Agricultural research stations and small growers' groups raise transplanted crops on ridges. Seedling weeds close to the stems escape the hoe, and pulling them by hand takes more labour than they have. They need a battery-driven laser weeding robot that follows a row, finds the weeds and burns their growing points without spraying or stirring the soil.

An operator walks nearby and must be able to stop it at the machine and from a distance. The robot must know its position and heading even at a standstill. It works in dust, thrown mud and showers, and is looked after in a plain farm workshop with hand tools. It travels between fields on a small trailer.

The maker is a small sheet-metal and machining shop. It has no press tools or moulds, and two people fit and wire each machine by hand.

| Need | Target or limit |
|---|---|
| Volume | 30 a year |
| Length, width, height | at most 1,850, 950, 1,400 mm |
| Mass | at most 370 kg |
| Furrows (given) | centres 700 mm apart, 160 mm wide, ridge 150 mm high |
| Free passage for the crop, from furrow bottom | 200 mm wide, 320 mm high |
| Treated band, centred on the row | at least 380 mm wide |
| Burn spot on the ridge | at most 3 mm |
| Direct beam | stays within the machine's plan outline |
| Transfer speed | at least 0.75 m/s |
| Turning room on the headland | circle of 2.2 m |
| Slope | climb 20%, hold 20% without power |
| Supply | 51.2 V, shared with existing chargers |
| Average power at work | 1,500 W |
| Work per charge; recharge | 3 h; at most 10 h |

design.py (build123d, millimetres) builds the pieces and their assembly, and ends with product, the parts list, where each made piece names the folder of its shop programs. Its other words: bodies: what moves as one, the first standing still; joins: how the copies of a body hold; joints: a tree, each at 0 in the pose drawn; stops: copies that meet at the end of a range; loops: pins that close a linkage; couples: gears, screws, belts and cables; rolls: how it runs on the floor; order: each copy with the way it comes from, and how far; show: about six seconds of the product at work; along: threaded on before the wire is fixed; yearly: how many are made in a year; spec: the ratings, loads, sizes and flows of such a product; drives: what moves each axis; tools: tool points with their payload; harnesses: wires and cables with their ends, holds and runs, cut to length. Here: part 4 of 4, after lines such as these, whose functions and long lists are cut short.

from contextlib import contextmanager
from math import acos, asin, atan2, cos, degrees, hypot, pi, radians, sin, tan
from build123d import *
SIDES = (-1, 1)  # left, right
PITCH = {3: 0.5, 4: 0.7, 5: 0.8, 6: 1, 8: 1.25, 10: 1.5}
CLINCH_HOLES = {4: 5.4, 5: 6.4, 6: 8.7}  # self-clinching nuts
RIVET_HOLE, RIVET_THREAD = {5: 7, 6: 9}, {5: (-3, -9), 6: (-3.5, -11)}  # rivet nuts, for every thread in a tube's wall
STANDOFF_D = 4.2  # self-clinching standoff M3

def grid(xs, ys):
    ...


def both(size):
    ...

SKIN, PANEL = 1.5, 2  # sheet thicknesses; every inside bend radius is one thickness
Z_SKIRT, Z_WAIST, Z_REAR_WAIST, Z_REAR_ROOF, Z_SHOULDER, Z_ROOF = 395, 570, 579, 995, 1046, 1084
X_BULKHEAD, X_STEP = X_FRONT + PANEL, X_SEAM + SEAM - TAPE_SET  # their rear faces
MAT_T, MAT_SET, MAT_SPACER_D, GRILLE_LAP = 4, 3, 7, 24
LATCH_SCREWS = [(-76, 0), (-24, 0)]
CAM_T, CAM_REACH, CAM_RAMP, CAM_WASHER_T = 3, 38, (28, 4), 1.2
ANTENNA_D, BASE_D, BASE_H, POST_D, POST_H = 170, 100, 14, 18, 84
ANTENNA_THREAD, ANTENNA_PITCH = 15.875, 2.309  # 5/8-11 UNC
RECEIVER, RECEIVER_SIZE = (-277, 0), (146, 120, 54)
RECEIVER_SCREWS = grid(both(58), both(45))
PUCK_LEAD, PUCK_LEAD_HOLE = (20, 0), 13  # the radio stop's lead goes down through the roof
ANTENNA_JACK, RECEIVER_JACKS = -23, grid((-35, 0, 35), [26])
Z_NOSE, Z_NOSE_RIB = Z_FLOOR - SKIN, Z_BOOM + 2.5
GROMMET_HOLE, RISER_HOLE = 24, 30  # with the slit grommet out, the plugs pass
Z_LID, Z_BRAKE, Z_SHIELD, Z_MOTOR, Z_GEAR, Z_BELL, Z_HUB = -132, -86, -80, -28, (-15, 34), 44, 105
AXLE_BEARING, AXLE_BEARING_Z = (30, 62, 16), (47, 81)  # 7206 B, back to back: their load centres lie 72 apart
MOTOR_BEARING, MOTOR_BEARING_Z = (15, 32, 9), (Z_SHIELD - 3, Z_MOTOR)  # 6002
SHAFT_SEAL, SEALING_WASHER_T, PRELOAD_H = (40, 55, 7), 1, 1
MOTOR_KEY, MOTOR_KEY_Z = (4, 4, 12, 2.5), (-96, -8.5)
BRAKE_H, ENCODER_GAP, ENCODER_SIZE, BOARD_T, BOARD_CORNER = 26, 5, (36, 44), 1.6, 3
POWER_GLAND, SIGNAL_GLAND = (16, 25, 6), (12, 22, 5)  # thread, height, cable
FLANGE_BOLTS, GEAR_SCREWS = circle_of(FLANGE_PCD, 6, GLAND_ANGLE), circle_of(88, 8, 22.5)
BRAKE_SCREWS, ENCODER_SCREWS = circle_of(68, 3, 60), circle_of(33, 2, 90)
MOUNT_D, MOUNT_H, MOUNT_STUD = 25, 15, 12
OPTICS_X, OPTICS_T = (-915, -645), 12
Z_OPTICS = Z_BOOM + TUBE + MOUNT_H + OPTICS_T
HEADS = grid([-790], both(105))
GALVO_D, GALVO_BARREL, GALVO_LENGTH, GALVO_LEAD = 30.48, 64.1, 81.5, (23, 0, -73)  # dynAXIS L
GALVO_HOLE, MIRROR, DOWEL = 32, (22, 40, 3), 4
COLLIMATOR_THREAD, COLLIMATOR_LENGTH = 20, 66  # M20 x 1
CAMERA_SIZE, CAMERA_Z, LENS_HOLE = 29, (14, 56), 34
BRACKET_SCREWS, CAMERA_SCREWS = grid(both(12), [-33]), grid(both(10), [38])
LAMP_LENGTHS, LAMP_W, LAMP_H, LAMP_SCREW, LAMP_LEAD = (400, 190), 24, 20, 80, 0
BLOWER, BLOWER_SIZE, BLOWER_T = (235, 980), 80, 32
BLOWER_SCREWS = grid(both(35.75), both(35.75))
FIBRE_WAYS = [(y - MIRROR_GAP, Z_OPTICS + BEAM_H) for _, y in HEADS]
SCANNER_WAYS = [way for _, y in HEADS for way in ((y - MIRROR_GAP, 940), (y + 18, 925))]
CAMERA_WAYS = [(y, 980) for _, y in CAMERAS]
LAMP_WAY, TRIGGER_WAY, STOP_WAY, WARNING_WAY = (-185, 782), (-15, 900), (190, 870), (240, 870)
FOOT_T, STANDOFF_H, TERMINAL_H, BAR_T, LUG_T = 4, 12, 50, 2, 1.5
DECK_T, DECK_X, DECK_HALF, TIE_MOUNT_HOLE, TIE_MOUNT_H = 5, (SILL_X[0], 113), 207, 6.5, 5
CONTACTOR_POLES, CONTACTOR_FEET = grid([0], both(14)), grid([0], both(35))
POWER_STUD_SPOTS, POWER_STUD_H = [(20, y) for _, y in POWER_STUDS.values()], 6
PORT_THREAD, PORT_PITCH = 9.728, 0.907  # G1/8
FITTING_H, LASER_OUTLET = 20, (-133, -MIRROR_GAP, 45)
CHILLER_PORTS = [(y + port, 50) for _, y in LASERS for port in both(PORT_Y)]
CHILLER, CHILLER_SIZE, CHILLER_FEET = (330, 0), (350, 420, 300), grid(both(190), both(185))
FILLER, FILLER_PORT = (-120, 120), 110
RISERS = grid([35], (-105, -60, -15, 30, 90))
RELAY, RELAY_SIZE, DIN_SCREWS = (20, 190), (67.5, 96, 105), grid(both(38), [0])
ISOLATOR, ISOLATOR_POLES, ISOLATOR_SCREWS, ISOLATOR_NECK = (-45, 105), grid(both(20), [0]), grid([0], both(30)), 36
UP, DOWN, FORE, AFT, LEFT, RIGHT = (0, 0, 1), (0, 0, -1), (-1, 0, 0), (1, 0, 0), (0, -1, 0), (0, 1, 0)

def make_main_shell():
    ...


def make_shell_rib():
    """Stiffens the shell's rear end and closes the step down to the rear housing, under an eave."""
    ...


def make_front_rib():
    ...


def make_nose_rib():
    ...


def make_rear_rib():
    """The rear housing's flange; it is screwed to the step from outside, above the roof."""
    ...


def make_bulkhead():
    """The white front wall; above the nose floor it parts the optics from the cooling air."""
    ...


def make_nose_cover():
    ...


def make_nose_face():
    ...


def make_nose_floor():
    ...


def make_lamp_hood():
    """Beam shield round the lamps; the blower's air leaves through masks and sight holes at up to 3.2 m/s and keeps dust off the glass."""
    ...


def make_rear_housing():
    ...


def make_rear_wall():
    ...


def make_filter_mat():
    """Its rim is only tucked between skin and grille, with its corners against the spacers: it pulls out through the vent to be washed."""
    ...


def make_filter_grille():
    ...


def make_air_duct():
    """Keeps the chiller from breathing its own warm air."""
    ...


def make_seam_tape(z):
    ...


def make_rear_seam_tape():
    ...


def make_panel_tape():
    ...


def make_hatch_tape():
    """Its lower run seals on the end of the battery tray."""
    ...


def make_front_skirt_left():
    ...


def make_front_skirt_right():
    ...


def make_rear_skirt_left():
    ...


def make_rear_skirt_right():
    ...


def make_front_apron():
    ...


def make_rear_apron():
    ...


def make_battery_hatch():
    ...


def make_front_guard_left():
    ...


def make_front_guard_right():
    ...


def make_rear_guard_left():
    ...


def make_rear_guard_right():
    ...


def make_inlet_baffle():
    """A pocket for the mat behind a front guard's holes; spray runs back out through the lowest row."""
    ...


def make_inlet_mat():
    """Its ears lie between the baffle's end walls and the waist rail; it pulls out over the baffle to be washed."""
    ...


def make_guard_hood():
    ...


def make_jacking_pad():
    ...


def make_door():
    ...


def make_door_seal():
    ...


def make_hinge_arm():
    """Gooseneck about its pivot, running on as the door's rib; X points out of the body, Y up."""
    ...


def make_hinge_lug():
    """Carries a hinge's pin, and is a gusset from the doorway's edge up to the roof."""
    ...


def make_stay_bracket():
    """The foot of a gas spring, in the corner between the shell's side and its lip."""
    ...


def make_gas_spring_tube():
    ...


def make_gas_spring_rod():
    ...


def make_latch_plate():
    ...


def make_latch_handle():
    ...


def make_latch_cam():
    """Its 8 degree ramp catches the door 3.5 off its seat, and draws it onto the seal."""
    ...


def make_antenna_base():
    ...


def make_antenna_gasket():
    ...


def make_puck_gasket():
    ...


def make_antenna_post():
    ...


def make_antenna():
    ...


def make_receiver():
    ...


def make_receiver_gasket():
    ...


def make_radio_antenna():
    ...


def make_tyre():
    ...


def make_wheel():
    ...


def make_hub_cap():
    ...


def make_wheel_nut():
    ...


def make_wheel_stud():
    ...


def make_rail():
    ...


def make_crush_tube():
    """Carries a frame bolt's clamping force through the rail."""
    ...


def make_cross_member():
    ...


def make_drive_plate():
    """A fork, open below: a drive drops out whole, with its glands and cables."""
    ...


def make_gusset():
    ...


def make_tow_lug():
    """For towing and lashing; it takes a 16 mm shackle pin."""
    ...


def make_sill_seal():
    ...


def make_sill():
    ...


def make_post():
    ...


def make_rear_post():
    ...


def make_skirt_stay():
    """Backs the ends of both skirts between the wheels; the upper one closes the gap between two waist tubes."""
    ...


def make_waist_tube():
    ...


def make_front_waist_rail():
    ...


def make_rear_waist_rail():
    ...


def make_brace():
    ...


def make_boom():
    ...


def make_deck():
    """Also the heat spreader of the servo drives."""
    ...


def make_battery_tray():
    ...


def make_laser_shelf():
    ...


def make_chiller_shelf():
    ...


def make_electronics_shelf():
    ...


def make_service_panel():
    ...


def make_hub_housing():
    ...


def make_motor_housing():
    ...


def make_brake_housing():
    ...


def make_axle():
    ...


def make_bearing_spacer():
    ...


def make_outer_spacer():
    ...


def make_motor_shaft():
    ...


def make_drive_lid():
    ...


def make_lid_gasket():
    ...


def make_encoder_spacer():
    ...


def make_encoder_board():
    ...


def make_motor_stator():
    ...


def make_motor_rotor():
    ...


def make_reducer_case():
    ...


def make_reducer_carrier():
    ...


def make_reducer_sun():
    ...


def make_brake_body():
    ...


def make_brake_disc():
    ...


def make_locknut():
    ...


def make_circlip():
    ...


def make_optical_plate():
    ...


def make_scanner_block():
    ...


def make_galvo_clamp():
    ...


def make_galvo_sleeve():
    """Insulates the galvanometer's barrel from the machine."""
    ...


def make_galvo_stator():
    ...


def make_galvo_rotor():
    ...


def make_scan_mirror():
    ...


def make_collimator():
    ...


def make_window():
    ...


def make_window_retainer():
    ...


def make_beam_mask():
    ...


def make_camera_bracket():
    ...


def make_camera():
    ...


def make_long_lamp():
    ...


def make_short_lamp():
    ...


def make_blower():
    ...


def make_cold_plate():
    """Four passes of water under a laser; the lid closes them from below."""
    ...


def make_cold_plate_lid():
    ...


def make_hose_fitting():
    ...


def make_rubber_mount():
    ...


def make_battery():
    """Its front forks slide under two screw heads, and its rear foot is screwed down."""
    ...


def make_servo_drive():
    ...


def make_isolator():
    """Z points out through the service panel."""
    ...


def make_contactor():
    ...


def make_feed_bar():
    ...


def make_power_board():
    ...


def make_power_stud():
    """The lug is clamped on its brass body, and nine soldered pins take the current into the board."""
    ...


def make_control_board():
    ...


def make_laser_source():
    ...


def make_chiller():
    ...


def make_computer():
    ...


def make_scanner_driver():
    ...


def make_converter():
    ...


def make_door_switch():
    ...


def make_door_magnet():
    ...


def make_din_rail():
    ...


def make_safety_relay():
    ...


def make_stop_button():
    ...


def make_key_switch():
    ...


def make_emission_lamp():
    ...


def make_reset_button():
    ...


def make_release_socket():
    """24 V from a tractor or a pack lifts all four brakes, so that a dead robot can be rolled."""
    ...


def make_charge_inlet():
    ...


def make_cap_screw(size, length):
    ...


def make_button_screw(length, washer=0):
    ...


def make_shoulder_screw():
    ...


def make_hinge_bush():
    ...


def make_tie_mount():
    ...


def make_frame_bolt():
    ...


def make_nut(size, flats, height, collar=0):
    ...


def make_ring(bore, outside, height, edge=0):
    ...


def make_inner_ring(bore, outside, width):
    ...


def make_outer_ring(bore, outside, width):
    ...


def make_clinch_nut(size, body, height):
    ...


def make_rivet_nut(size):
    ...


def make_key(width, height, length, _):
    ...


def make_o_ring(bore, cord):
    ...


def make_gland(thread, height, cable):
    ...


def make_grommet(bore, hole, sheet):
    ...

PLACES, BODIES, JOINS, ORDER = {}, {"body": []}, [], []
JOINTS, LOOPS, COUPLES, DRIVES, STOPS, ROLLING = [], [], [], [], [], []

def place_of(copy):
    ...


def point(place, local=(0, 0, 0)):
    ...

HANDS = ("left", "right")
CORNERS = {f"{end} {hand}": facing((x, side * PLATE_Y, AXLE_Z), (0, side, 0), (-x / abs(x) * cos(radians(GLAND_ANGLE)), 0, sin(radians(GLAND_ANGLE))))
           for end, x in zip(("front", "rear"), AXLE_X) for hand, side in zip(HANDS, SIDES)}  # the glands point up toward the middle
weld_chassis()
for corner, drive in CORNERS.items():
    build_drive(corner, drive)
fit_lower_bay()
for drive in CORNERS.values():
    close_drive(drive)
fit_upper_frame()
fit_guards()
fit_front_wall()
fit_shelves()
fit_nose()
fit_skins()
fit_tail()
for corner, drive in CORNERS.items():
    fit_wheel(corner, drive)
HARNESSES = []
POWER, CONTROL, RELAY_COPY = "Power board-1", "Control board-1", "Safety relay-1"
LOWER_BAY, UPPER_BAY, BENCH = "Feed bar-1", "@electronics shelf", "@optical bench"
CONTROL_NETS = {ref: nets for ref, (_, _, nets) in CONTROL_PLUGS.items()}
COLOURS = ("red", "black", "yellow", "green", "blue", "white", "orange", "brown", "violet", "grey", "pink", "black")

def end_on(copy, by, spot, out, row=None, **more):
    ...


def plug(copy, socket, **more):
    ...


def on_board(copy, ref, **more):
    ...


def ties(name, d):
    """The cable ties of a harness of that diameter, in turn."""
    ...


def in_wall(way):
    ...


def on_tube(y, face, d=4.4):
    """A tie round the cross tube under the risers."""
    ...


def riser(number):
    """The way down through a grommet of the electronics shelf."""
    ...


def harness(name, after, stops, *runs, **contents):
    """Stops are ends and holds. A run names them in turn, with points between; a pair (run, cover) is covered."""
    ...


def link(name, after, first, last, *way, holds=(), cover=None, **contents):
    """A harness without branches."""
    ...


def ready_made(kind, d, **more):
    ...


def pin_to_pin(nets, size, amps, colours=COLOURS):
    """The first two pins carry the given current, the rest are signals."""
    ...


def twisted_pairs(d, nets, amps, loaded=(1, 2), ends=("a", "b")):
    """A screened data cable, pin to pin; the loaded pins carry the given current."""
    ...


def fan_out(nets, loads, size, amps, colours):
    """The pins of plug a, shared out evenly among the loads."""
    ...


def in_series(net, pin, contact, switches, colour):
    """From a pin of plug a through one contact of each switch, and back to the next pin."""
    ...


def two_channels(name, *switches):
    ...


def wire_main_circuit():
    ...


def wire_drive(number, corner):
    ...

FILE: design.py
def wire_safety():
    relay = lambda socket: plug(RELAY_COPY, socket, after=UPPER_BAY, keyed="coding pins")
    on_panel = lambda copy: plug(copy, "contacts", after="@service panel", keyed="labels")
    link("Relay supply", UPPER_BAY, on_board(CONTROL, "J9"), relay("control"), wires=pin_to_pin(CONTROL_NETS["J9"], "AWG24", 0.7))
    holds = ties("Stop buttons", 4)
    harness("Stop buttons", "Chiller shelf-1", {"a": relay("stops"), "near": on_panel("Stop button-2"), "far": on_panel("Stop button-1"), **holds},
            (["a", *riser(4), (65, 100, 615), *holds, (560, 100, 610), "near"], "braid"), (["t4", (555, 85, 610), (530, 0, 720), (545, -100, 745), "far"], "braid"),
            wires=two_channels("STOP", "near", "far"))
    holds = {**ties("Nose stop", 4), **in_wall(STOP_WAY)}
    across_nose = {f"p{k}": {"by": "tape", "on": "Optical plate-1", "at": [-657, y, Z_OPTICS + 2], "along": LEFT}  # behind the cameras, under the fibres
                   for k, y in enumerate((110, -25, -160), 1)}
    harness("Nose stop", BENCH,
            {"a": relay("nose"), "right": plug("Stop button-3", "contacts", fitted_in_place=True),
             "left": plug("Stop button-4", "contacts", fitted_in_place=True), **holds, **across_nose},
            (["a", (-60, 112, 850), *holds, (-740, 200, 900), "right"], "braid"), (["wall", *across_nose, (-720, -220, 885), "left"], "braid"),
            wires=two_channels("NOSE", "right", "left"))
    holds = {f"t{k}": on_tube(y, UP) for k, y in enumerate((170, 45, -80, -200), 1)}
    harness("Door switches", UPPER_BAY, {"a": relay("doors"), "near": plug("Door switch-2", "contacts"), "far": plug("Door switch-1", "contacts"), **holds},
            (["a", *riser(4), (35, 200, 640), *holds, (-50, -255, 650), "far"], "braid"), (["t1", (5, 220, 600), (-50, 255, 650), "near"], "braid"),
            wires=two_channels("DOOR", "near", "far"))
    harness("Contactor coils", UPPER_BAY,
            {"a": relay("coils"), "k1": plug("Contactor-1", "coil"), "k2": plug("Contactor-2", "coil"), "board": on_board(POWER, "J14", after=LOWER_BAY),
             "tube": on_tube(50, FORE), **ties("Contactor coils", 4)},
            (["a", *riser(4), (15, 95, 600), "tube", "t1"], "braid"), ["t1", "k1"], ["t1", "k2"], ["t1", "t2", "board"],
            wires=fan_out(("K1+", "K1-", "K2+", "K2-"), ("k1", "k2"), "AWG24", 0.17, ("red", "black")) + in_series("MIRROR", 5, 3, ("k1", "k2"), "blue")
            + [["PRECHARGE", "a.7", "board.1", "AWG24 white", 0.02], ["GND", "a.8", "board.2", "AWG24 black", 0.02]])
    holds, pins = ties("Panel", 5), [f"{end}.{pin}" for end in ("key", "lamp", "reset", "release", "chiller") for pin in (1, 2)] + ["chiller.3", "chiller.4"]
    harness("Panel", "Chiller shelf-1",
            {"a": on_board(CONTROL, "J8", after=UPPER_BAY, fitted_in_place=True), "chiller": plug("Chiller-1", "control", after="Chiller-1"),
             "key": on_panel("Key switch-1"), "lamp": on_panel("Emission lamp-1"), "reset": on_panel("Reset button-1"), "release": on_panel("Release socket-1"),
             "y": {"at": [*RISERS[3], 750], "along": UP}, "fan": {"at": [562, 30, 650], "along": UP}, **holds},
            (["a", riser(3)[0], "y", (70, 35, 610), *holds, "fan"], "braid"), ["y", "chiller"], *(["fan", end] for end in ("key", "lamp", "reset", "release")),
            wires=[[net, f"a.{k + 1}", pin, f"AWG24 {COLOURS[k]}", 1.9 if "release" in pin else 0.1]
                   for k, (net, pin) in enumerate(zip(CONTROL_NETS["J8"], pins))])

def wire_controls():
    chain = ("a", "d3", "d1", "d2", "d4")  # the computer and the last drive terminate the bus
    harness("Drive bus", UPPER_BAY,
            {"a": on_board(CONTROL, "J7"), **{f"d{k}": plug(f"Servo drive-{k}", "bus", after=LOWER_BAY) for k in range(1, 5)}, "tube": on_tube(-75, FORE, 6)},
            ["a", *riser(2), (15, -30, 600), "tube", "d3", (-180, -110, 490), "d1", (-290, 0, 490), "d2", (-180, 110, 490), "d4"],
            cables=[twisted_pairs(6, CONTROL_NETS["J7"], 1.9, (3, 6), ends) for ends in zip(chain, chain[1:])])  # twin ferrules
    harness("Laser gates", UPPER_BAY, {"a": on_board(CONTROL, "J6"), "left": plug("Laser source-1", "gate"), "right": plug("Laser source-2", "gate"),
                                       "y": {"at": [-30, -45, 700], "along": [-0.6, 0, -0.8]}},
            (["a", *riser(1), "y"], "braid"), *((["y", hand], "twisted") for hand in HANDS),
            wires=fan_out(CONTROL_NETS["J6"], HANDS, "AWG24", 0.05, ("white", "black", "orange", "violet")))
    link("Computer supply", UPPER_BAY, on_board(CONTROL, "J2"), plug("Computer-1", "supply"), cover="twisted", wires=pin_to_pin(CONTROL_NETS["J2"], "AWG22", 2.5))
    for number, (hand, ref) in enumerate(zip(HANDS, ("J3", "J4")), 1):
        name = f"Scanner command {hand}"
        link(name, UPPER_BAY, on_board(CONTROL, ref), plug(f"Scanner driver-{number}", "command"), "t1", holds=ties(name, 8),
             cables=[twisted_pairs(8, CONTROL_NETS[ref], 2.2)])
    holds = ties("Blower", 4)
    harness("Blower", UPPER_BAY,
            {"a": on_board(CONTROL, "J10"), "fan": end_on("Blower-1", "lead", (-25, -BLOWER_SIZE / 2, BLOWER_T / 2), LEFT),
             "lamp": plug("Emission lamp-2", "contacts", fitted_in_place=True), **holds, **in_wall(WARNING_WAY)},
            (["a", *holds], "twisted"), (["t3", "fan"], "twisted"), (["t3", "wall", (-690, 250, 900), "lamp"], "sleeve"),
            wires=fan_out(CONTROL_NETS["J10"], ("fan", "lamp"), "AWG24", 0.5, ("red", "blue", "violet", "black")))
    lamps = {"front": "Long lamp-1", "rear": "Long lamp-2", "left": "Short lamp-1", "right": "Short lamp-2"}
    harness("Lamps", "@lamp hood",
            {"a": on_board(CONTROL, "J5", fitted_in_place=True), **{key: plug(copy, "supply") for key, copy in lamps.items()},
             **in_wall(LAMP_WAY), **ties("Lamps", 5.3)},
            (["a", "t1", "t2", "t3", "wall", "t4", (-715, -145, 765), (-665, -100, 768), (-668, -45, 768), "t5"], "twisted"),
            ["t4", "left"], ["t5", "rear"], ["t5", (-664, 120, 766), (-680, 190, 766), "right"], ["t5", (-720, 36, 762), "t6", "front"],
            wires=fan_out(CONTROL_NETS["J5"], list(lamps), "AWG22 PTFE", 1, ("red", "black", "white")))


def wire_optics():
    for k, way in enumerate(SCANNER_WAYS):
        link(f"Galvo {k + 1}", BENCH, end_on(f"Galvo stator-{k + 1}", "lead", GALVO_LEAD, AFT),
             plug(f"Scanner driver-{k // 2 + 1}", f"galvo {k % 2}", fitted_in_place=True, keyed="labels"), "wall",
             holds=in_wall(way), cables=ready_made("screened scanner cable", 5.4, amps=1.5))
    for k, way in enumerate(CAMERA_WAYS):
        link(f"Camera {k + 1}", BENCH, plug(f"Camera-{k + 1}", "data"), plug("Computer-1", f"camera {k}", fitted_in_place=True, keyed="labels"), "wall",
             holds=in_wall(way), cables=ready_made("Cat6", 5.4, amps=0.1))
    holds, shutters = {**ties("Trigger", 4), **in_wall(TRIGGER_WAY)}, {f"c{k}": plug(f"Camera-{k}", "trigger") for k in (1, 2, 3)}
    harness("Trigger", BENCH, {"a": on_board(CONTROL, "J11", fitted_in_place=True), **shutters, **holds},
            (["a", *holds], "braid"), *((["wall", camera], "twisted") for camera in shutters),
            wires=fan_out(CONTROL_NETS["J11"], list(shutters), "AWG26", 0.01, ("red", "white")))  # one edge fires lamps and shutters
    for number, hand in enumerate(HANDS, 1):
        link(f"Fibre {hand}", BENCH, end_on(f"Laser source-{number}", "lead", LASER_OUTLET, FORE), end_on(f"Collimator-{number}", "SMA", (0, 0, COLLIMATOR_LENGTH), UP),
             (-505, FIBRE_WAYS[number - 1][0], 740), (X_BULKHEAD, *FIBRE_WAYS[number - 1]), cables=ready_made("armoured fibre", 6))
    for number, port in enumerate(CHILLER_PORTS, 1):
        link(f"Hose {number}", "Chiller-1", end_on(f"Hose fitting-{number}", "fitting", (0, 0, FITTING_H), UP),
             end_on("Chiller-1", "fitting", (-CHILLER_SIZE[0] / 2 - FITTING_H, *port), FORE), cables=ready_made("PU hose 8x5.5", 8))


def wire_roof():
    jacks = [end_on("Receiver-1", "SMA", (-RECEIVER_SIZE[0] / 2 - 6, *jack), FORE, keyed="labels") for jack in RECEIVER_JACKS]
    for number, (hand, side, jack) in enumerate(zip(HANDS, SIDES, jacks[::2]), 1):
        link(f"Antenna {hand}", "@main shell", end_on(f"Antenna-{number}", "SMA", (ANTENNA_JACK, 0, -6), DOWN), jack,
             (-345, side * 180, Z_ROOF + 12), (-415, side * 85, Z_ROOF + 10), cables=ready_made("coax", 5))
    link("Radio antenna", "@main shell", end_on("Radio antenna-1", "lead", (39, 0, 9), AFT), jacks[1], cables=ready_made("coax", 5))
    holds = {f"t{k}": {"by": "tape", "on": "Main shell-1", "at": [x, 90, Z_ROOF - SKIN - 1.5], "along": AFT} for k, x in enumerate((-370, -230, -90), 1)}
    link("Stop aerial", "@main shell", end_on("Radio antenna-1", "lead", (*PUCK_LEAD, -6), DOWN), end_on(RELAY_COPY, "SMA", (0, 0, RELAY_SIZE[2] + 10), UP),
         *holds, holds=holds, cables=ready_made("coax", 3))
    link("Receiver", "@main shell", end_on("Receiver-1", "M12 4", (0, 0, -10), DOWN, AFT), plug("Computer-1", "receiver"), (-215, 0, 945),
         cables=[twisted_pairs(5.4, ("RX24", "GND", "TXD", "RXD"), 0.2)])


wire_main_circuit()
for number, corner in enumerate(CORNERS, 1):
    wire_drive(number, corner)
wire_safety()
wire_controls()
wire_optics()
wire_roof()


def copies_of(piece, shape):
    return [place * shape for place in PLACES[piece]]


if __name__ == "__main__":
    assembly = Compound(children=[
        *copies_of("Rail", make_rail()),  # Rail
        *copies_of("Cross member", make_cross_member()),  # Cross member
        *copies_of("Crush tube", make_crush_tube()),  # Crush tube
        *copies_of("Drive plate", make_drive_plate()),  # Drive plate
        *copies_of("Gusset", make_gusset()),  # Gusset
        *copies_of("Tow lug", make_tow_lug()),  # Tow lug
        *copies_of("Rivet nut M6", make_rivet_nut(6)),  # Rivet nut M6
        *copies_of("Hub housing", make_hub_housing()),  # Hub housing
        *copies_of("Axle bearing outer", make_outer_ring(*AXLE_BEARING)),  # Axle bearing outer
        *copies_of("Axle bearing inner", make_inner_ring(*AXLE_BEARING)),  # Axle bearing inner
        *copies_of("Bearing spacer", make_bearing_spacer()),  # Bearing spacer
        *copies_of("Outer spacer", make_outer_spacer()),  # Outer spacer
        *copies_of("Circlip", make_circlip()),  # Circlip
        *copies_of("Shaft seal", make_ring(*SHAFT_SEAL, 0.5)),  # Shaft seal
        *copies_of("Axle", make_axle()),  # Axle
        *copies_of("Wheel stud", make_wheel_stud()),  # Wheel stud
        *copies_of("Locknut", make_locknut()),  # Locknut
        *copies_of("Reducer case", make_reducer_case()),  # Reducer case
        *copies_of("Reducer carrier", make_reducer_carrier()),  # Reducer carrier
        *copies_of("Reducer sun", make_reducer_sun()),  # Reducer sun
        *copies_of("Sealing washer", make_ring(6.7, 10, SEALING_WASHER_T)),  # Sealing washer
        *copies_of("Screw M6x20", make_cap_screw(6, 20)),  # Screw M6x20
        *copies_of("Motor housing", make_motor_housing()),  # Motor housing
        *copies_of("Spigot O-ring", make_o_ring(96, 2)),  # Spigot O-ring
        *copies_of("Motor stator", make_motor_stator()),  # Motor stator
        *copies_of("Motor shaft", make_motor_shaft()),  # Motor shaft
        *copies_of("Motor rotor", make_motor_rotor()),  # Motor rotor
        *copies_of("Motor bearing outer", make_outer_ring(*MOTOR_BEARING)),  # Motor bearing outer
        *copies_of("Motor bearing inner", make_inner_ring(*MOTOR_BEARING)),  # Motor bearing inner
        *copies_of("Motor key", make_key(*MOTOR_KEY)),  # Motor key
        *copies_of("Encoder magnet", make_ring(0, 6, 3)),  # Encoder magnet
        *copies_of("Brake housing", make_brake_housing()),  # Brake housing
        *copies_of("Preload washer", make_ring(27, 31.6, PRELOAD_H)),  # Preload washer
        *copies_of("Screw M5x110", make_cap_screw(5, 110)),  # Screw M5x110
        *copies_of("Brake body", make_brake_body()),  # Brake body
        *copies_of("Brake disc", make_brake_disc()),  # Brake disc
        *copies_of("Screw M4x35", make_cap_screw(4, 35)),  # Screw M4x35
        *copies_of("Encoder spacer", make_encoder_spacer()),  # Encoder spacer
        *copies_of("Encoder board", make_encoder_board()),  # Encoder board
        *copies_of("Screw M3x12", make_cap_screw(3, 12)),  # Screw M3x12
        *copies_of("Power gland", make_gland(*POWER_GLAND)),  # Power gland
        *copies_of("Signal gland", make_gland(*SIGNAL_GLAND)),  # Signal gland
        *copies_of("Screw M8x20", make_cap_screw(8, 20)),  # Screw M8x20
        *copies_of("Deck", make_deck()),  # Deck
        *copies_of("Standoff", make_ring(3, STANDOFF_D, STANDOFF_H)),  # Standoff
        *copies_of("Motor grommet", make_grommet(POWER_GLAND[2], GROMMET_HOLE, DECK_T)),  # Motor grommet
        *copies_of("Feedback grommet", make_grommet(SIGNAL_GLAND[2], GROMMET_HOLE, DECK_T)),  # Feedback grommet
        *copies_of("Tie mount", make_tie_mount()),  # Tie mount
        *copies_of("Screw M6x16", make_cap_screw(6, 16)),  # Screw M6x16
        *copies_of("Servo drive", make_servo_drive()),  # Servo drive
        *copies_of("Screw M4x8", make_cap_screw(4, 8)),  # Screw M4x8
        *copies_of("Isolator", make_isolator()),  # Isolator
        *copies_of("Contactor", make_contactor()),  # Contactor
        *copies_of("Power board", make_power_board()),  # Power board
        *copies_of("Power stud", make_power_stud()),  # Power stud
        *copies_of("Screw M3x8", make_cap_screw(3, 8)),  # Screw M3x8
        *copies_of("Battery tray", make_battery_tray()),  # Battery tray
        *copies_of("Shoulder screw", make_shoulder_screw()),  # Shoulder screw
        *copies_of("Battery", make_battery()),  # Battery
        *copies_of("Feed bar", make_feed_bar()),  # Feed bar
        *copies_of("Locknut M8", make_nut(8, 13, 6.8, 2.4)),  # Locknut M8
        *copies_of("Locknut M5", make_nut(5, 8, 4.7, 1.5)),  # Locknut M5
        *copies_of("Lid gasket", make_lid_gasket()),  # Lid gasket
        *copies_of("Drive lid", make_drive_lid()),  # Drive lid
        *copies_of("Screw M4x12", make_cap_screw(4, 12)),  # Screw M4x12
        *copies_of("Sill", make_sill()),  # Sill
        *copies_of("Post", make_post()),  # Post
        *copies_of("Rear post", make_rear_post()),  # Rear post
        *copies_of("Boom", make_boom()),  # Boom
        *copies_of("Waist tube", make_waist_tube()),  # Waist tube
        *copies_of("Brace", make_brace()),  # Brace
        *copies_of("Front waist rail", make_front_waist_rail()),  # Front waist rail
        *copies_of("Rear waist rail", make_rear_waist_rail()),  # Rear waist rail
        *copies_of("Skirt stay", make_skirt_stay()),  # Skirt stay
        *copies_of("Rivet nut M5", make_rivet_nut(5)),  # Rivet nut M5
        *copies_of("Frame bolt", make_frame_bolt()),  # Frame bolt
        *copies_of("Washer M10", make_ring(10.5, 20, 2)),  # Washer M10
        *copies_of("Locknut M10", make_nut(10, 16, 8.4, 3)),  # Locknut M10
        *copies_of("Sill seal", make_sill_seal()),  # Sill seal
        *copies_of("Front guard left", make_front_guard_left()),  # Front guard left
        *copies_of("Front guard right", make_front_guard_right()),  # Front guard right
        *copies_of("Front guard hood", make_guard_hood()),  # Front guard hood
        *copies_of("Inlet baffle", make_inlet_baffle()),  # Inlet baffle
        *copies_of("Inlet mat", make_inlet_mat()),  # Inlet mat
        *copies_of("Button screw M5x12", make_button_screw(12)),  # Button screw M5x12
        *copies_of("Rear guard left", make_rear_guard_left()),  # Rear guard left
        *copies_of("Rear guard right", make_rear_guard_right()),  # Rear guard right
        *copies_of("Rear guard hood", make_guard_hood()),  # Rear guard hood
        *copies_of("Jacking pad", make_jacking_pad()),  # Jacking pad
        *copies_of("Screw M6x70", make_cap_screw(6, 70)),  # Screw M6x70
        *copies_of("Front apron", make_front_apron()),  # Front apron
        *copies_of("Front skirt left", make_front_skirt_left()),  # Front skirt left
        *copies_of("Front skirt right", make_front_skirt_right()),  # Front skirt right
        *copies_of("Rear apron", make_rear_apron()),  # Rear apron
        *copies_of("Rear skirt left", make_rear_skirt_left()),  # Rear skirt left
        *copies_of("Rear skirt right", make_rear_skirt_right()),  # Rear skirt right
        *copies_of("Battery hatch", make_battery_hatch()),  # Battery hatch
        *copies_of("Hatch tape", make_hatch_tape()),  # Hatch tape
        *copies_of("Bulkhead", make_bulkhead()),  # Bulkhead
        *copies_of("Clinch nut M5", make_clinch_nut(5, 8.7, 2)),  # Clinch nut M5
        *copies_of("Bulkhead grommet", make_grommet(5.5, GROMMET_HOLE, SKIN)),  # Bulkhead grommet
        *copies_of("Signal grommet", make_grommet(4, GROMMET_HOLE, SKIN)),  # Signal grommet
        *copies_of("Fibre grommet", make_grommet(9, GROMMET_HOLE, SKIN)),  # Fibre grommet
        *copies_of("Main seam tape", make_seam_tape(Z_WAIST + 2 * SKIN)),  # Main seam tape
        *copies_of("Nose seam tape", make_seam_tape(Z_NOSE_RIB)),  # Nose seam tape
        *copies_of("Blower", make_blower()),  # Blower
        *copies_of("Body screw M5x12", make_button_screw(12, 1)),  # Body screw M5x12
        *copies_of("Body screw M5x20", make_button_screw(20, 1)),  # Body screw M5x20
        *copies_of("Screw M5x12", make_cap_screw(5, 12)),  # Screw M5x12
        *copies_of("Laser shelf", make_laser_shelf()),  # Laser shelf
        *copies_of("Cold plate lid", make_cold_plate_lid()),  # Cold plate lid
        *copies_of("Cold plate", make_cold_plate()),  # Cold plate
        *copies_of("Hose fitting", make_hose_fitting()),  # Hose fitting
        *copies_of("Laser source", make_laser_source()),  # Laser source
        *copies_of("Screw M5x30", make_cap_screw(5, 30)),  # Screw M5x30
        *copies_of("Door switch", make_door_switch()),  # Door switch
        *copies_of("Screw M5x16", make_cap_screw(5, 16)),  # Screw M5x16
        *copies_of("Chiller shelf", make_chiller_shelf()),  # Chiller shelf
        *copies_of("Clinch nut M6", make_clinch_nut(6, 11, 4)),  # Clinch nut M6
        *copies_of("Rubber mount", make_rubber_mount()),  # Rubber mount
        *copies_of("Chiller", make_chiller()),  # Chiller
        *copies_of("Screw M6x12", make_cap_screw(6, 12)),  # Screw M6x12
        *copies_of("Service panel", make_service_panel()),  # Service panel
        *copies_of("Panel tape", make_panel_tape()),  # Panel tape
        *copies_of("Stop button", make_stop_button()),  # Stop button
        *copies_of("Panel nut", make_nut(22, 27, 4)),  # Panel nut
        *copies_of("Key switch", make_key_switch()),  # Key switch
        *copies_of("Reset button", make_reset_button()),  # Reset button
        *copies_of("Release socket", make_release_socket()),  # Release socket
        *copies_of("Emission lamp", make_emission_lamp()),  # Emission lamp
        *copies_of("Charge inlet", make_charge_inlet()),  # Charge inlet
        *copies_of("Electronics shelf", make_electronics_shelf()),  # Electronics shelf
        *copies_of("Clinch nut M4", make_clinch_nut(4, 7.9, 2)),  # Clinch nut M4
        *copies_of("Riser grommet", make_grommet(RISER_HOLE - 6, RISER_HOLE, PANEL)),  # Riser grommet
        *copies_of("Control board", make_control_board()),  # Control board
        *copies_of("Computer", make_computer()),  # Computer
        *copies_of("Scanner driver", make_scanner_driver()),  # Scanner driver
        *copies_of("Converter", make_converter()),  # Converter
        *copies_of("DIN rail", make_din_rail()),  # DIN rail
        *copies_of("Safety relay", make_safety_relay()),  # Safety relay
        *copies_of("Nose floor", make_nose_floor()),  # Nose floor
        *copies_of("Lamp hood", make_lamp_hood()),  # Lamp hood
        *copies_of("Long lamp", make_long_lamp()),  # Long lamp
        *copies_of("Short lamp", make_short_lamp()),  # Short lamp
        *copies_of("Beam mask", make_beam_mask()),  # Beam mask
        *copies_of("Optical plate", make_optical_plate()),  # Optical plate
        *copies_of("Dowel", make_ring(0, DOWEL, 16, 0.4)),  # Dowel
        *copies_of("Window O-ring", make_o_ring(98, 2)),  # Window O-ring
        *copies_of("Window", make_window()),  # Window
        *copies_of("Window retainer", make_window_retainer()),  # Window retainer
        *copies_of("Camera bracket", make_camera_bracket()),  # Camera bracket
        *copies_of("Camera", make_camera()),  # Camera
        *copies_of("Scanner block", make_scanner_block()),  # Scanner block
        *copies_of("Galvo clamp", make_galvo_clamp()),  # Galvo clamp
        *copies_of("Screw M4x25", make_cap_screw(4, 25)),  # Screw M4x25
        *copies_of("Galvo stator", make_galvo_stator()),  # Galvo stator
        *copies_of("Galvo rotor", make_galvo_rotor()),  # Galvo rotor
        *copies_of("Galvo sleeve", make_galvo_sleeve()),  # Galvo sleeve
        *copies_of("Scan mirror", make_scan_mirror()),  # Scan mirror
        *copies_of("Screw M4x20", make_cap_screw(4, 20)),  # Screw M4x20
        *copies_of("Collimator", make_collimator()),  # Collimator
        *copies_of("Screw M5x65", make_cap_screw(5, 65)),  # Screw M5x65
        *copies_of("Main shell", make_main_shell()),  # Main shell
        *copies_of("Shell rib", make_shell_rib()),  # Shell rib
        *copies_of("Front rib", make_front_rib()),  # Front rib
        *copies_of("Hinge lug", make_hinge_lug()),  # Hinge lug
        *copies_of("Stay bracket", make_stay_bracket()),  # Stay bracket
        *copies_of("Rear seam tape", make_rear_seam_tape()),  # Rear seam tape
        *copies_of("Door seal", make_door_seal()),  # Door seal
        *copies_of("Door", make_door()),  # Door
        *copies_of("Hinge arm", make_hinge_arm()),  # Hinge arm
        *copies_of("Hinge bush", make_hinge_bush()),  # Hinge bush
        *copies_of("Gas spring tube", make_gas_spring_tube()),  # Gas spring tube
        *copies_of("Gas spring rod", make_gas_spring_rod()),  # Gas spring rod
        *copies_of("Door magnet", make_door_magnet()),  # Door magnet
        *copies_of("Latch plate", make_latch_plate()),  # Latch plate
        *copies_of("Latch handle", make_latch_handle()),  # Latch handle
        *copies_of("Screw M4x6", make_cap_screw(4, 6)),  # Screw M4x6
        *copies_of("Locknut M6", make_nut(6, 10, 5.2, 1.8)),  # Locknut M6
        *copies_of("Latch cam", make_latch_cam()),  # Latch cam
        *copies_of("Cam washer", make_ring(5.3, 15, CAM_WASHER_T)),  # Cam washer
        *copies_of("Antenna gasket", make_antenna_gasket()),  # Antenna gasket
        *copies_of("Antenna base", make_antenna_base()),  # Antenna base
        *copies_of("Receiver gasket", make_receiver_gasket()),  # Receiver gasket
        *copies_of("Receiver", make_receiver()),  # Receiver
        *copies_of("Puck gasket", make_puck_gasket()),  # Puck gasket
        *copies_of("Radio antenna", make_radio_antenna()),  # Radio antenna
        *copies_of("Antenna post", make_antenna_post()),  # Antenna post
        *copies_of("Antenna", make_antenna()),  # Antenna
        *copies_of("Nose cover", make_nose_cover()),  # Nose cover
        *copies_of("Nose face", make_nose_face()),  # Nose face
        *copies_of("Nose rib", make_nose_rib()),  # Nose rib
        *copies_of("Rear housing", make_rear_housing()),  # Rear housing
        *copies_of("Rear wall", make_rear_wall()),  # Rear wall
        *copies_of("Rear rib", make_rear_rib()),  # Rear rib
        *copies_of("Filler plug", make_grommet(0, FILLER_PORT, SKIN)),  # Filler plug
        *copies_of("Clinch stud", make_ring(0, 4, 12)),  # Clinch stud
        *copies_of("Filter mat", make_filter_mat()),  # Filter mat
        *copies_of("Mat spacer", make_ring(4.3, MAT_SPACER_D, MAT_SET)),  # Mat spacer
        *copies_of("Filter grille", make_filter_grille()),  # Filter grille
        *copies_of("Air duct", make_air_duct()),  # Air duct
        *copies_of("Locknut M4", make_nut(4, 7, 3.2, 1.8)),  # Locknut M4
        *copies_of("Wheel", make_wheel()),  # Wheel
        *copies_of("Tyre", make_tyre()),  # Tyre
        *copies_of("Wheel nut", make_wheel_nut()),  # Wheel nut
        *copies_of("Hub cap", make_hub_cap()),  # Hub cap
    ])


def made(folder, material, finish, *threads):
    return {"folder": folder, "material": material, "finish": finish, **({"threads": list(threads)} if threads else {})}


def bought(name, finish, grams, *threads, **more):
    return {"bought": name, "finish": finish, "grams": grams, **({"threads": list(threads)} if threads else {}), **more}


def thread(male, d, pitch, start, end):
    return {"male": male, "d": d, "pitch": pitch, "from": list(start), "to": list(end)}


def threads(male, d, spots, z0, z1, pitch=None):
    return [thread(male, d, pitch or PITCH[d], (x, y, z0), (x, y, z1)) for x, y in spots]


MIDDLE, MALE, FEMALE = [(0, 0)], True, False
S235, S355, DC01, AL_BAR, AL_SHEET = "mild steel S235", "structural steel S355", "steel DC01", "aluminium 6061-T6", "aluminium 5052-H32"
WHITE, RED, GREY, DARK, TEAL, PALE = "#eef0f3 paint", "#dc0a1e paint", "#4a5568 paint", "#26282c paint", "#1f8f7c paint", "#a9adaa paint"
REDUCER = "planetary reducer cartridge 100 mm, two stages, 60:1, 140 Nm rated, 260 Nm peak, splined output"
MOTOR = "frameless servo motor 100 x 22, 48 V 500 W, 2.4 Nm rated, 7.2 Nm peak"
BRAKE = "spring-applied brake 24 V 11 W, 2 Nm"
HUB_BEARING = "angular contact ball bearing 7206 B-2RS, universally matched (UO)"
ROTOR_BEARING = "ball bearing 6002-2Z, clearance C3"
GALVO = "galvanometer scanner motor dynAXIS L with mirror mount"
WHEEL = "alloy wheel 12 x 4.00B, PCD 4 x 100, with tyre 145/70 R12"
LATCH = "cabinet handle latch with gasket, detents, push button and key"
GAS_SPRING = "gas spring 6/15 with eyes, 70 N, 445 long, stroke 150"

product = {
    "name": "Laser weeding field robot",
    "yearly": 30,
    "pieces": {
        **{name: made(name.lower().replace(" ", "_"), material, finish) for material, finish, names in (
            (S235, DARK, ("Rail", "Crush tube", "Cross member", "Drive plate", "Gusset", "Tow lug", "Sill", "Post", "Rear post", "Boom", "Waist tube", "Brace",
                          "Front waist rail", "Rear waist rail", "Skirt stay")),
            (S235, "zinc steel", ("Chiller shelf",)),
            (S235, WHITE, ("Hinge lug", "Stay bracket")),
            (S355, GREY, ("Hinge arm",)),
            (DC01, WHITE, ("Main shell", "Shell rib", "Bulkhead", "Nose cover", "Nose face", "Nose floor", "Rear housing", "Rear wall",
                           "Front rib", "Nose rib", "Rear rib")),
            (DC01, RED, ("Front apron", "Front skirt left", "Front skirt right", "Rear apron", "Rear skirt left", "Rear skirt right", "Battery hatch")),
            (DC01, GREY, ("Door", "Service panel")),
            (DC01, DARK, ("Lamp hood", "Battery tray", "Filter grille", "Air duct")),
            (DC01, PALE, ("Front guard left", "Front guard right", "Inlet baffle")),
            (DC01, TEAL, ("Rear guard left", "Rear guard right")),
            ("galvanised steel DX51D", "zinc steel", ("Electronics shelf",)),
            (AL_SHEET, "aluminium", ("Deck", "Laser shelf")),
            (AL_SHEET, "black anodised aluminium", ("Drive lid", "Window retainer", "Beam mask")),
            (AL_BAR, "black anodised aluminium", ("Hub housing", "Motor housing", "Brake housing", "Optical plate", "Scanner block",
                                                  "Galvo clamp", "Camera bracket")),
            (AL_BAR, "aluminium", ("Cold plate", "Jacking pad")),
            ("aluminium 3003 brazing sheet", "aluminium", ("Cold plate lid",)),
            ("alloy steel 42CrMo4", "zinc steel", ("Axle",)),
            ("steel C45", "steel", ("Motor shaft", "Bearing spacer", "Outer spacer")),
            ("copper", "tin", ("Feed bar",)),
            ("acetal (POM)", "black plastic", ("Encoder spacer",)),
            ("phenolic laminate", "brown plastic", ("Galvo sleeve",)),
            ("rubber EPDM", "black rubber", ("Lid gasket", "Antenna gasket")),
            ("foam", "black foam", ("Filter mat", "Inlet mat", "Receiver gasket", "Puck gasket")),
            ("FR4", "green plastic", ("Encoder board", "Power board", "Control board"))) for name in names},
        "Front guard hood": made("guard_hood", DC01, PALE),
        "Rear guard hood": made("guard_hood", DC01, TEAL),
        "Antenna base": made("antenna_base", AL_BAR, "black anodised aluminium", *threads(FEMALE, 10, MIDDLE, BASE_H, 0)),
        "Antenna post": made("antenna_post", "stainless steel 304", "stainless steel", *threads(MALE, 10, MIDDLE, -3, -13)),

        "Wheel": bought(WHEEL, "aluminium", 3700, material="aluminium A356"),
        "Tyre": bought(WHEEL, "black rubber", 4700, material="rubber NR"),
        "Hub cap": bought("push-in wheel centre cap 56", "chrome", 30, material="ABS"),
        "Wheel nut": bought("closed wheel nut M12 x 1.5", "chrome", 25, *threads(FEMALE, 12, MIDDLE, 0, 16, 1.5)),
        "Wheel stud": bought("knurled wheel stud M12 x 1.5", "zinc steel", 38, *threads(MALE, 12, MIDDLE, 11, 33, 1.5)),
        "Axle bearing outer": bought(HUB_BEARING, "steel", 110),
        "Axle bearing inner": bought(HUB_BEARING, "steel", 90),
        "Motor bearing outer": bought(ROTOR_BEARING, "steel", 16),
        "Motor bearing inner": bought(ROTOR_BEARING, "steel", 14),
        "Preload washer": bought("wave washer for a 32 mm bearing", "blackened steel", 0.6, material="spring steel"),  # drawn flat at its fitted height
        "Sealing washer": bought("bonded sealing washer 6.7 x 10 x 1", "zinc steel", 0.3),
        "Circlip": bought("retaining clip, circlip DIN 472 62 x 2", "blackened steel", 11, material="spring steel", flexible=True),
        "Shaft seal": bought("shaft lip seal 40 x 55 x 7", "black rubber", 15, material="rubber NBR"),
        "Locknut": bought("self-locking shaft nut GUK M30 x 1.5", "zinc steel", 45, *threads(FEMALE, 30, MIDDLE, 0, 7, 1.5)),
        "Motor key": bought("parallel key DIN 6885 A 4 x 4 x 12", "steel", 1.4),
        "Reducer case": bought(REDUCER, "steel", 1750, *threads(FEMALE, 6, GEAR_SCREWS, Z_GEAR[1], Z_GEAR[1] - 13)),
        "Reducer carrier": bought(REDUCER, "steel", 650),
        "Reducer sun": bought(REDUCER, "steel", 50),
        "Motor stator": bought(MOTOR, "copper", 1050),
        "Motor rotor": bought(MOTOR, "steel", 320),
        "Brake body": bought(BRAKE, "zinc steel", 750, *threads(FEMALE, 3, ENCODER_SCREWS, -BRAKE_H, 7 - BRAKE_H)),
        "Brake disc": bought(BRAKE, "steel", 70),
        "Encoder magnet": {"bought": "MAGNET 6x3"},  # magnetised across its diameter
        "Spigot O-ring": {"bought": "ORING 96x2"},
        "Window O-ring": {"bought": "ORING 98x2"},
        "Power gland": {"bought": "GLAND M16"},
        "Signal gland": {"bought": "GLAND M12"},

        "Battery": bought("LiFePO4 battery 51.2 V 100 Ah with BMS, 100 A fuse, SB50 socket and fused charge port", DARK, 46000),
        "Isolator": bought("battery isolator: sealed DC circuit breaker 80 V 80 A with lockable handle", "red plastic", 320,
                           *threads(MALE, 8, ISOLATOR_POLES, -TERMINAL_H, -TERMINAL_H - 14), *threads(FEMALE, 4, ISOLATOR_SCREWS, 0, -9)),
        "Contactor": bought("DC contactor 100 A with mirror contact, coil 24 V 4 W", "black plastic", 350, *threads(MALE, 8, CONTACTOR_POLES, TERMINAL_H, TERMINAL_H + 14)),
        "Power stud": bought("REDCUBE THR solder terminal with M5 stud, 85 A", "tin", 8,
                             *threads(MALE, 5, MIDDLE, POWER_STUD_H, POWER_STUD_H + 10), material="brass C360"),
        "Tie mount": bought("push-in cable tie mount with sealing collar, for a 6.5 mm hole", "black plastic", 0.7, material="PA6"),
        "Servo drive": bought("servo drive 48 V 15 A, 45 A peak, CANopen, with two-channel STO and a brake output with 24 V release input", DARK, 420),
        "Converter": bought("DC-DC converter 48 V to 24 V 15 A", "aluminium", 600),
        "Computer": bought("fanless GPU computer 24 V 60 W with PoE ports and CAN", DARK, 2900),
        "Scanner driver": bought("two-axis galvanometer servo driver 24 V 53 W, XY2-100, with its 15 V rails and in-position output", "aluminium", 380),
        "Safety relay": bought("dual-channel safety relay 24 V with radio stop, monitored reset, feedback loop and timed outputs", "yellow plastic", 450, material="PA6"),
        "DIN rail": bought("DIN rail 35 x 7.5, 96 long", "zinc steel", 35),
        "Stop button": bought("emergency stop button 22 mm, two break contacts", "red plastic", 60, *threads(MALE, 22, MIDDLE, 0, -16, 1)),
        "Key switch": bought("key switch 22 mm", "chrome", 60, *threads(MALE, 22, MIDDLE, 0, -16, 1)),
        "Emission lamp": bought("LED signal lamp 22 mm 24 V 0.5 W", "orange plastic", 25, *threads(MALE, 22, MIDDLE, 0, -16, 1)),
        "Reset button": bought("push button 22 mm, one make contact", "blue plastic", 35, *threads(MALE, 22, MIDDLE, 0, -16, 1)),
        "Release socket": bought("capped two-pole socket 22 mm 24 V 5 A", "black plastic", 30, *threads(MALE, 22, MIDDLE, 0, -16, 1)),
        "Charge inlet": bought("charging socket 22 mm 60 V 15 A", "black plastic", 35, *threads(MALE, 22, MIDDLE, 0, -16, 1)),
        "Panel nut": bought("panel nut M22 x 1", "zinc steel", 8, *threads(FEMALE, 22, MIDDLE, 0, 4, 1)),
        "Door switch": bought("coded magnetic safety switch, two channels", "red plastic", 70),
        "Door magnet": bought("coded magnet for safety switch", "red plastic", 40, material="ABS"),
        "Antenna": bought("GNSS survey antenna", "white plastic", 420, *threads(FEMALE, ANTENNA_THREAD, MIDDLE, 0, 22, ANTENNA_PITCH)),
        "Receiver": bought("dual-antenna RTK receiver with inertial sensor and radio, 24 V 4 W", "#33363f paint", 850, *threads(FEMALE, 4, RECEIVER_SCREWS, 0, 8)),
        "Radio antenna": bought("puck antenna for 4G and 433 MHz, with two leads", "black plastic", 130, *threads(FEMALE, 4, MIDDLE, 0, 9)),

        "Laser source": bought("fibre-coupled diode laser 450 nm with driver, 48 V, water-cooled, 100 W of light from a 50 um core at NA 0.2", "aluminium", 6500),
        "Chiller": bought("compressor water chiller 48 V 400 W, two circuits, with pump, tank, fan, run input and flow switch", PALE, 24000),
        "Hose fitting": bought("push-in fitting G1/8 for 8 mm hose, with seal", "nickel", 14, *threads(MALE, PORT_THREAD, MIDDLE, 0, -7, PORT_PITCH)),
        "Rubber mount": bought("anti-vibration mount 25 x 15, M6 stud and socket", "black plastic", 25,
                               *threads(MALE, 6, MIDDLE, 0, -MOUNT_STUD), *threads(FEMALE, 6, MIDDLE, MOUNT_H, MOUNT_H - 11)),
        "Galvo stator": bought(GALVO, "stainless steel", 300),
        "Galvo rotor": bought(GALVO, "steel", 45),
        "Scan mirror": bought("coated silica scan mirror 22 x 40 x 3", "chrome", 5.5),
        "Collimator": bought("fibre collimator for a 10 mm beam, with 800 mm focusing lens, M20 x 1", "black anodised aluminium", 90,  # a 2 mm spot on the ridge
                             *threads(MALE, COLLIMATOR_THREAD, MIDDLE, 0, -10, 1)),
        "Window": bought("coated silica window 101.6 x 3", "clear", 54, material="glass"),
        "Camera": bought("global-shutter GigE camera, PoE 3 W, with trigger input and C-mount lens", DARK, 170,
                         *[thread(FEMALE, 3, PITCH[3], (x, -CAMERA_SIZE / 2, z), (x, 5 - CAMERA_SIZE / 2, z)) for x, z in CAMERA_SCREWS]),
        "Long lamp": bought("LED strobe bar 400 mm 24 V 24 W with flash store and trigger input", "aluminium", 380, *threads(FEMALE, 4, grid(both(LAMP_SCREW), [0]), 0, -8)),
        "Short lamp": bought("LED strobe bar 190 mm 24 V 12 W with flash store and trigger input", "aluminium", 180, *threads(FEMALE, 4, grid(both(LAMP_SCREW), [0]), 0, -8)),
        "Blower": bought("filter fan 80 mm 24 V 12 W, 100 m3/h", "black plastic", 160, *threads(FEMALE, 4, BLOWER_SCREWS, 0, 10)),

        "Latch plate": bought(LATCH, "chrome", 130, *threads(FEMALE, 4, LATCH_SCREWS, 0, 5.5)),
        "Latch handle": bought(LATCH, "chrome", 90, *threads(FEMALE, 5, MIDDLE, -12.3, -0.5)),
        "Latch cam": bought("latch cam 38 with a long ramp, for an 8 mm square", "zinc steel", 30),
        "Hinge bush": bought("flanged plastic plain bush 8 x 10 x 5", "grey plastic", 0.3, material="acetal (POM)"),
        "Shoulder screw": bought("shoulder screw ISO 7379 8 x 12, M6", "zinc steel", 12, *threads(MALE, 6, MIDDLE, 0, -11)),
        "Gas spring tube": bought(GAS_SPRING, DARK, 105),
        "Gas spring rod": bought(GAS_SPRING, "chrome", 55),
        **{f"Body screw M5x{length}": bought(f"button screw M5 x {length} with captive washer 15 x 1", "zinc steel", grams, *threads(MALE, 5, MIDDLE, 0, -length))
           for length, grams in ((12, 4), (20, 5))},
        "Cam washer": bought("large washer ISO 7093 M5", "zinc steel", 1.5),
        "Door seal": bought("self-adhesive hollow D seal 9 x 8", "black rubber", 55, material="rubber EPDM"),
        **{name: bought("self-adhesive EPDM sponge tape 20 x 5", "black foam", 18, material="foam")
           for name in ("Main seam tape", "Nose seam tape", "Rear seam tape", "Panel tape", "Hatch tape")},
        "Sill seal": bought("EPDM sponge strip 5 x 4", "black foam", 4, material="foam"),
        "Filler plug": bought(f"rubber blanking grommet for a {FILLER_PORT} mm hole", "white rubber", 60, material="rubber EPDM"),
        "Mat spacer": bought("spacer sleeve 4.3 x 7 x 3", "zinc steel", 0.6),
        **{f"Rivet nut M{size}": bought(f"steel rivet nut M{size}, knurled, flush head", "zinc steel", grams, *threads(FEMALE, size, MIDDLE, *RIVET_THREAD[size]))
           for size, grams in ((5, 1.3), (6, 3))},
        **{f"{kind} grommet": bought(f"slit rubber grommet for a {hole} mm hole", "black rubber", 2, material="rubber EPDM")
           for kind, hole in (("Motor", GROMMET_HOLE), ("Feedback", GROMMET_HOLE), ("Bulkhead", GROMMET_HOLE), ("Signal", GROMMET_HOLE),
                              ("Fibre", GROMMET_HOLE), ("Riser", RISER_HOLE))},
        **{name: {"bought": name.replace("Screw", "ISO4762"), "finish": "zinc steel"} for name in PLACES if name.startswith("Screw")},

        **{name: {"bought": standard, "finish": "zinc steel"} for name, standard in {
            "Button screw M5x12": "ISO7380 M5x12", "Frame bolt": "ISO4017 M10x65", "Washer M10": "ISO7089 M10",
            **{f"Locknut M{size}": f"ISO10511 M{size}" for size in (4, 5, 6, 8, 10)}, **{f"Clinch nut M{size}": f"CLINCH M{size}" for size in CLINCH_HOLES},
            "Standoff": "STANDOFF M3x12"}.items()},
        "Clinch stud": {"bought": "STUD M4x12", "finish": WHITE},  # pressed in before the coat, which hides its head
        "Dowel": {"bought": "ISO2338 4x16"},
    },
    "bodies": BODIES,
    "joins": JOINS,
    "joints": JOINTS,
    "loops": LOOPS,
    "stops": STOPS,
    "couples": COUPLES,
    "drives": DRIVES,
    "rolls": {"along": FORE, "wheels": ROLLING},
    "tools": [{"on": f"Window-{k}", "at": [x, y, Z_OPTICS - OPTICS_T], "payload_kg": 0} for k, (x, y) in enumerate(HEADS, 1)],  # the beams' exits
    "harnesses": HARNESSES,
    "order": ORDER,
    "show": [
        {"move": {"roll": 400}, "seconds": 1.5},
        {"light": True, "seconds": 0.3},
        *[{"move": {"left mirror along": a, "left mirror across": b, "right mirror along": -b, "right mirror across": a}, "seconds": 0.4}
          for a, b in ((4.5, -4), (-4.5, 4.5), (2, 4.5), (0, 0))],
        {"move": {"roll": 800}, "seconds": 1.5},
        {"light": False, "seconds": 0.1},
        {"move": {"left latch": 90}, "seconds": 0.4},
        {"move": {"left door": 90}, "seconds": 1.2},
    ],
    "spec": {"grams": 330000, "size": [1650, 860, 1248], "volts": 51.2, "watts": 1500, "run_hours": 3, "mates": [["Axle-1", "PCD 100"]],
             "loads": [{"joint": "front left wheel", "newton_metres": 240}],
             "flows": [{"of": "water", "bar": 3, "in": point(place_of("Hose fitting-1"), (0, 0, 10)),
                        "out": point(place_of("Hose fitting-2"), (0, 0, 10)), "bore": 5}]},
}
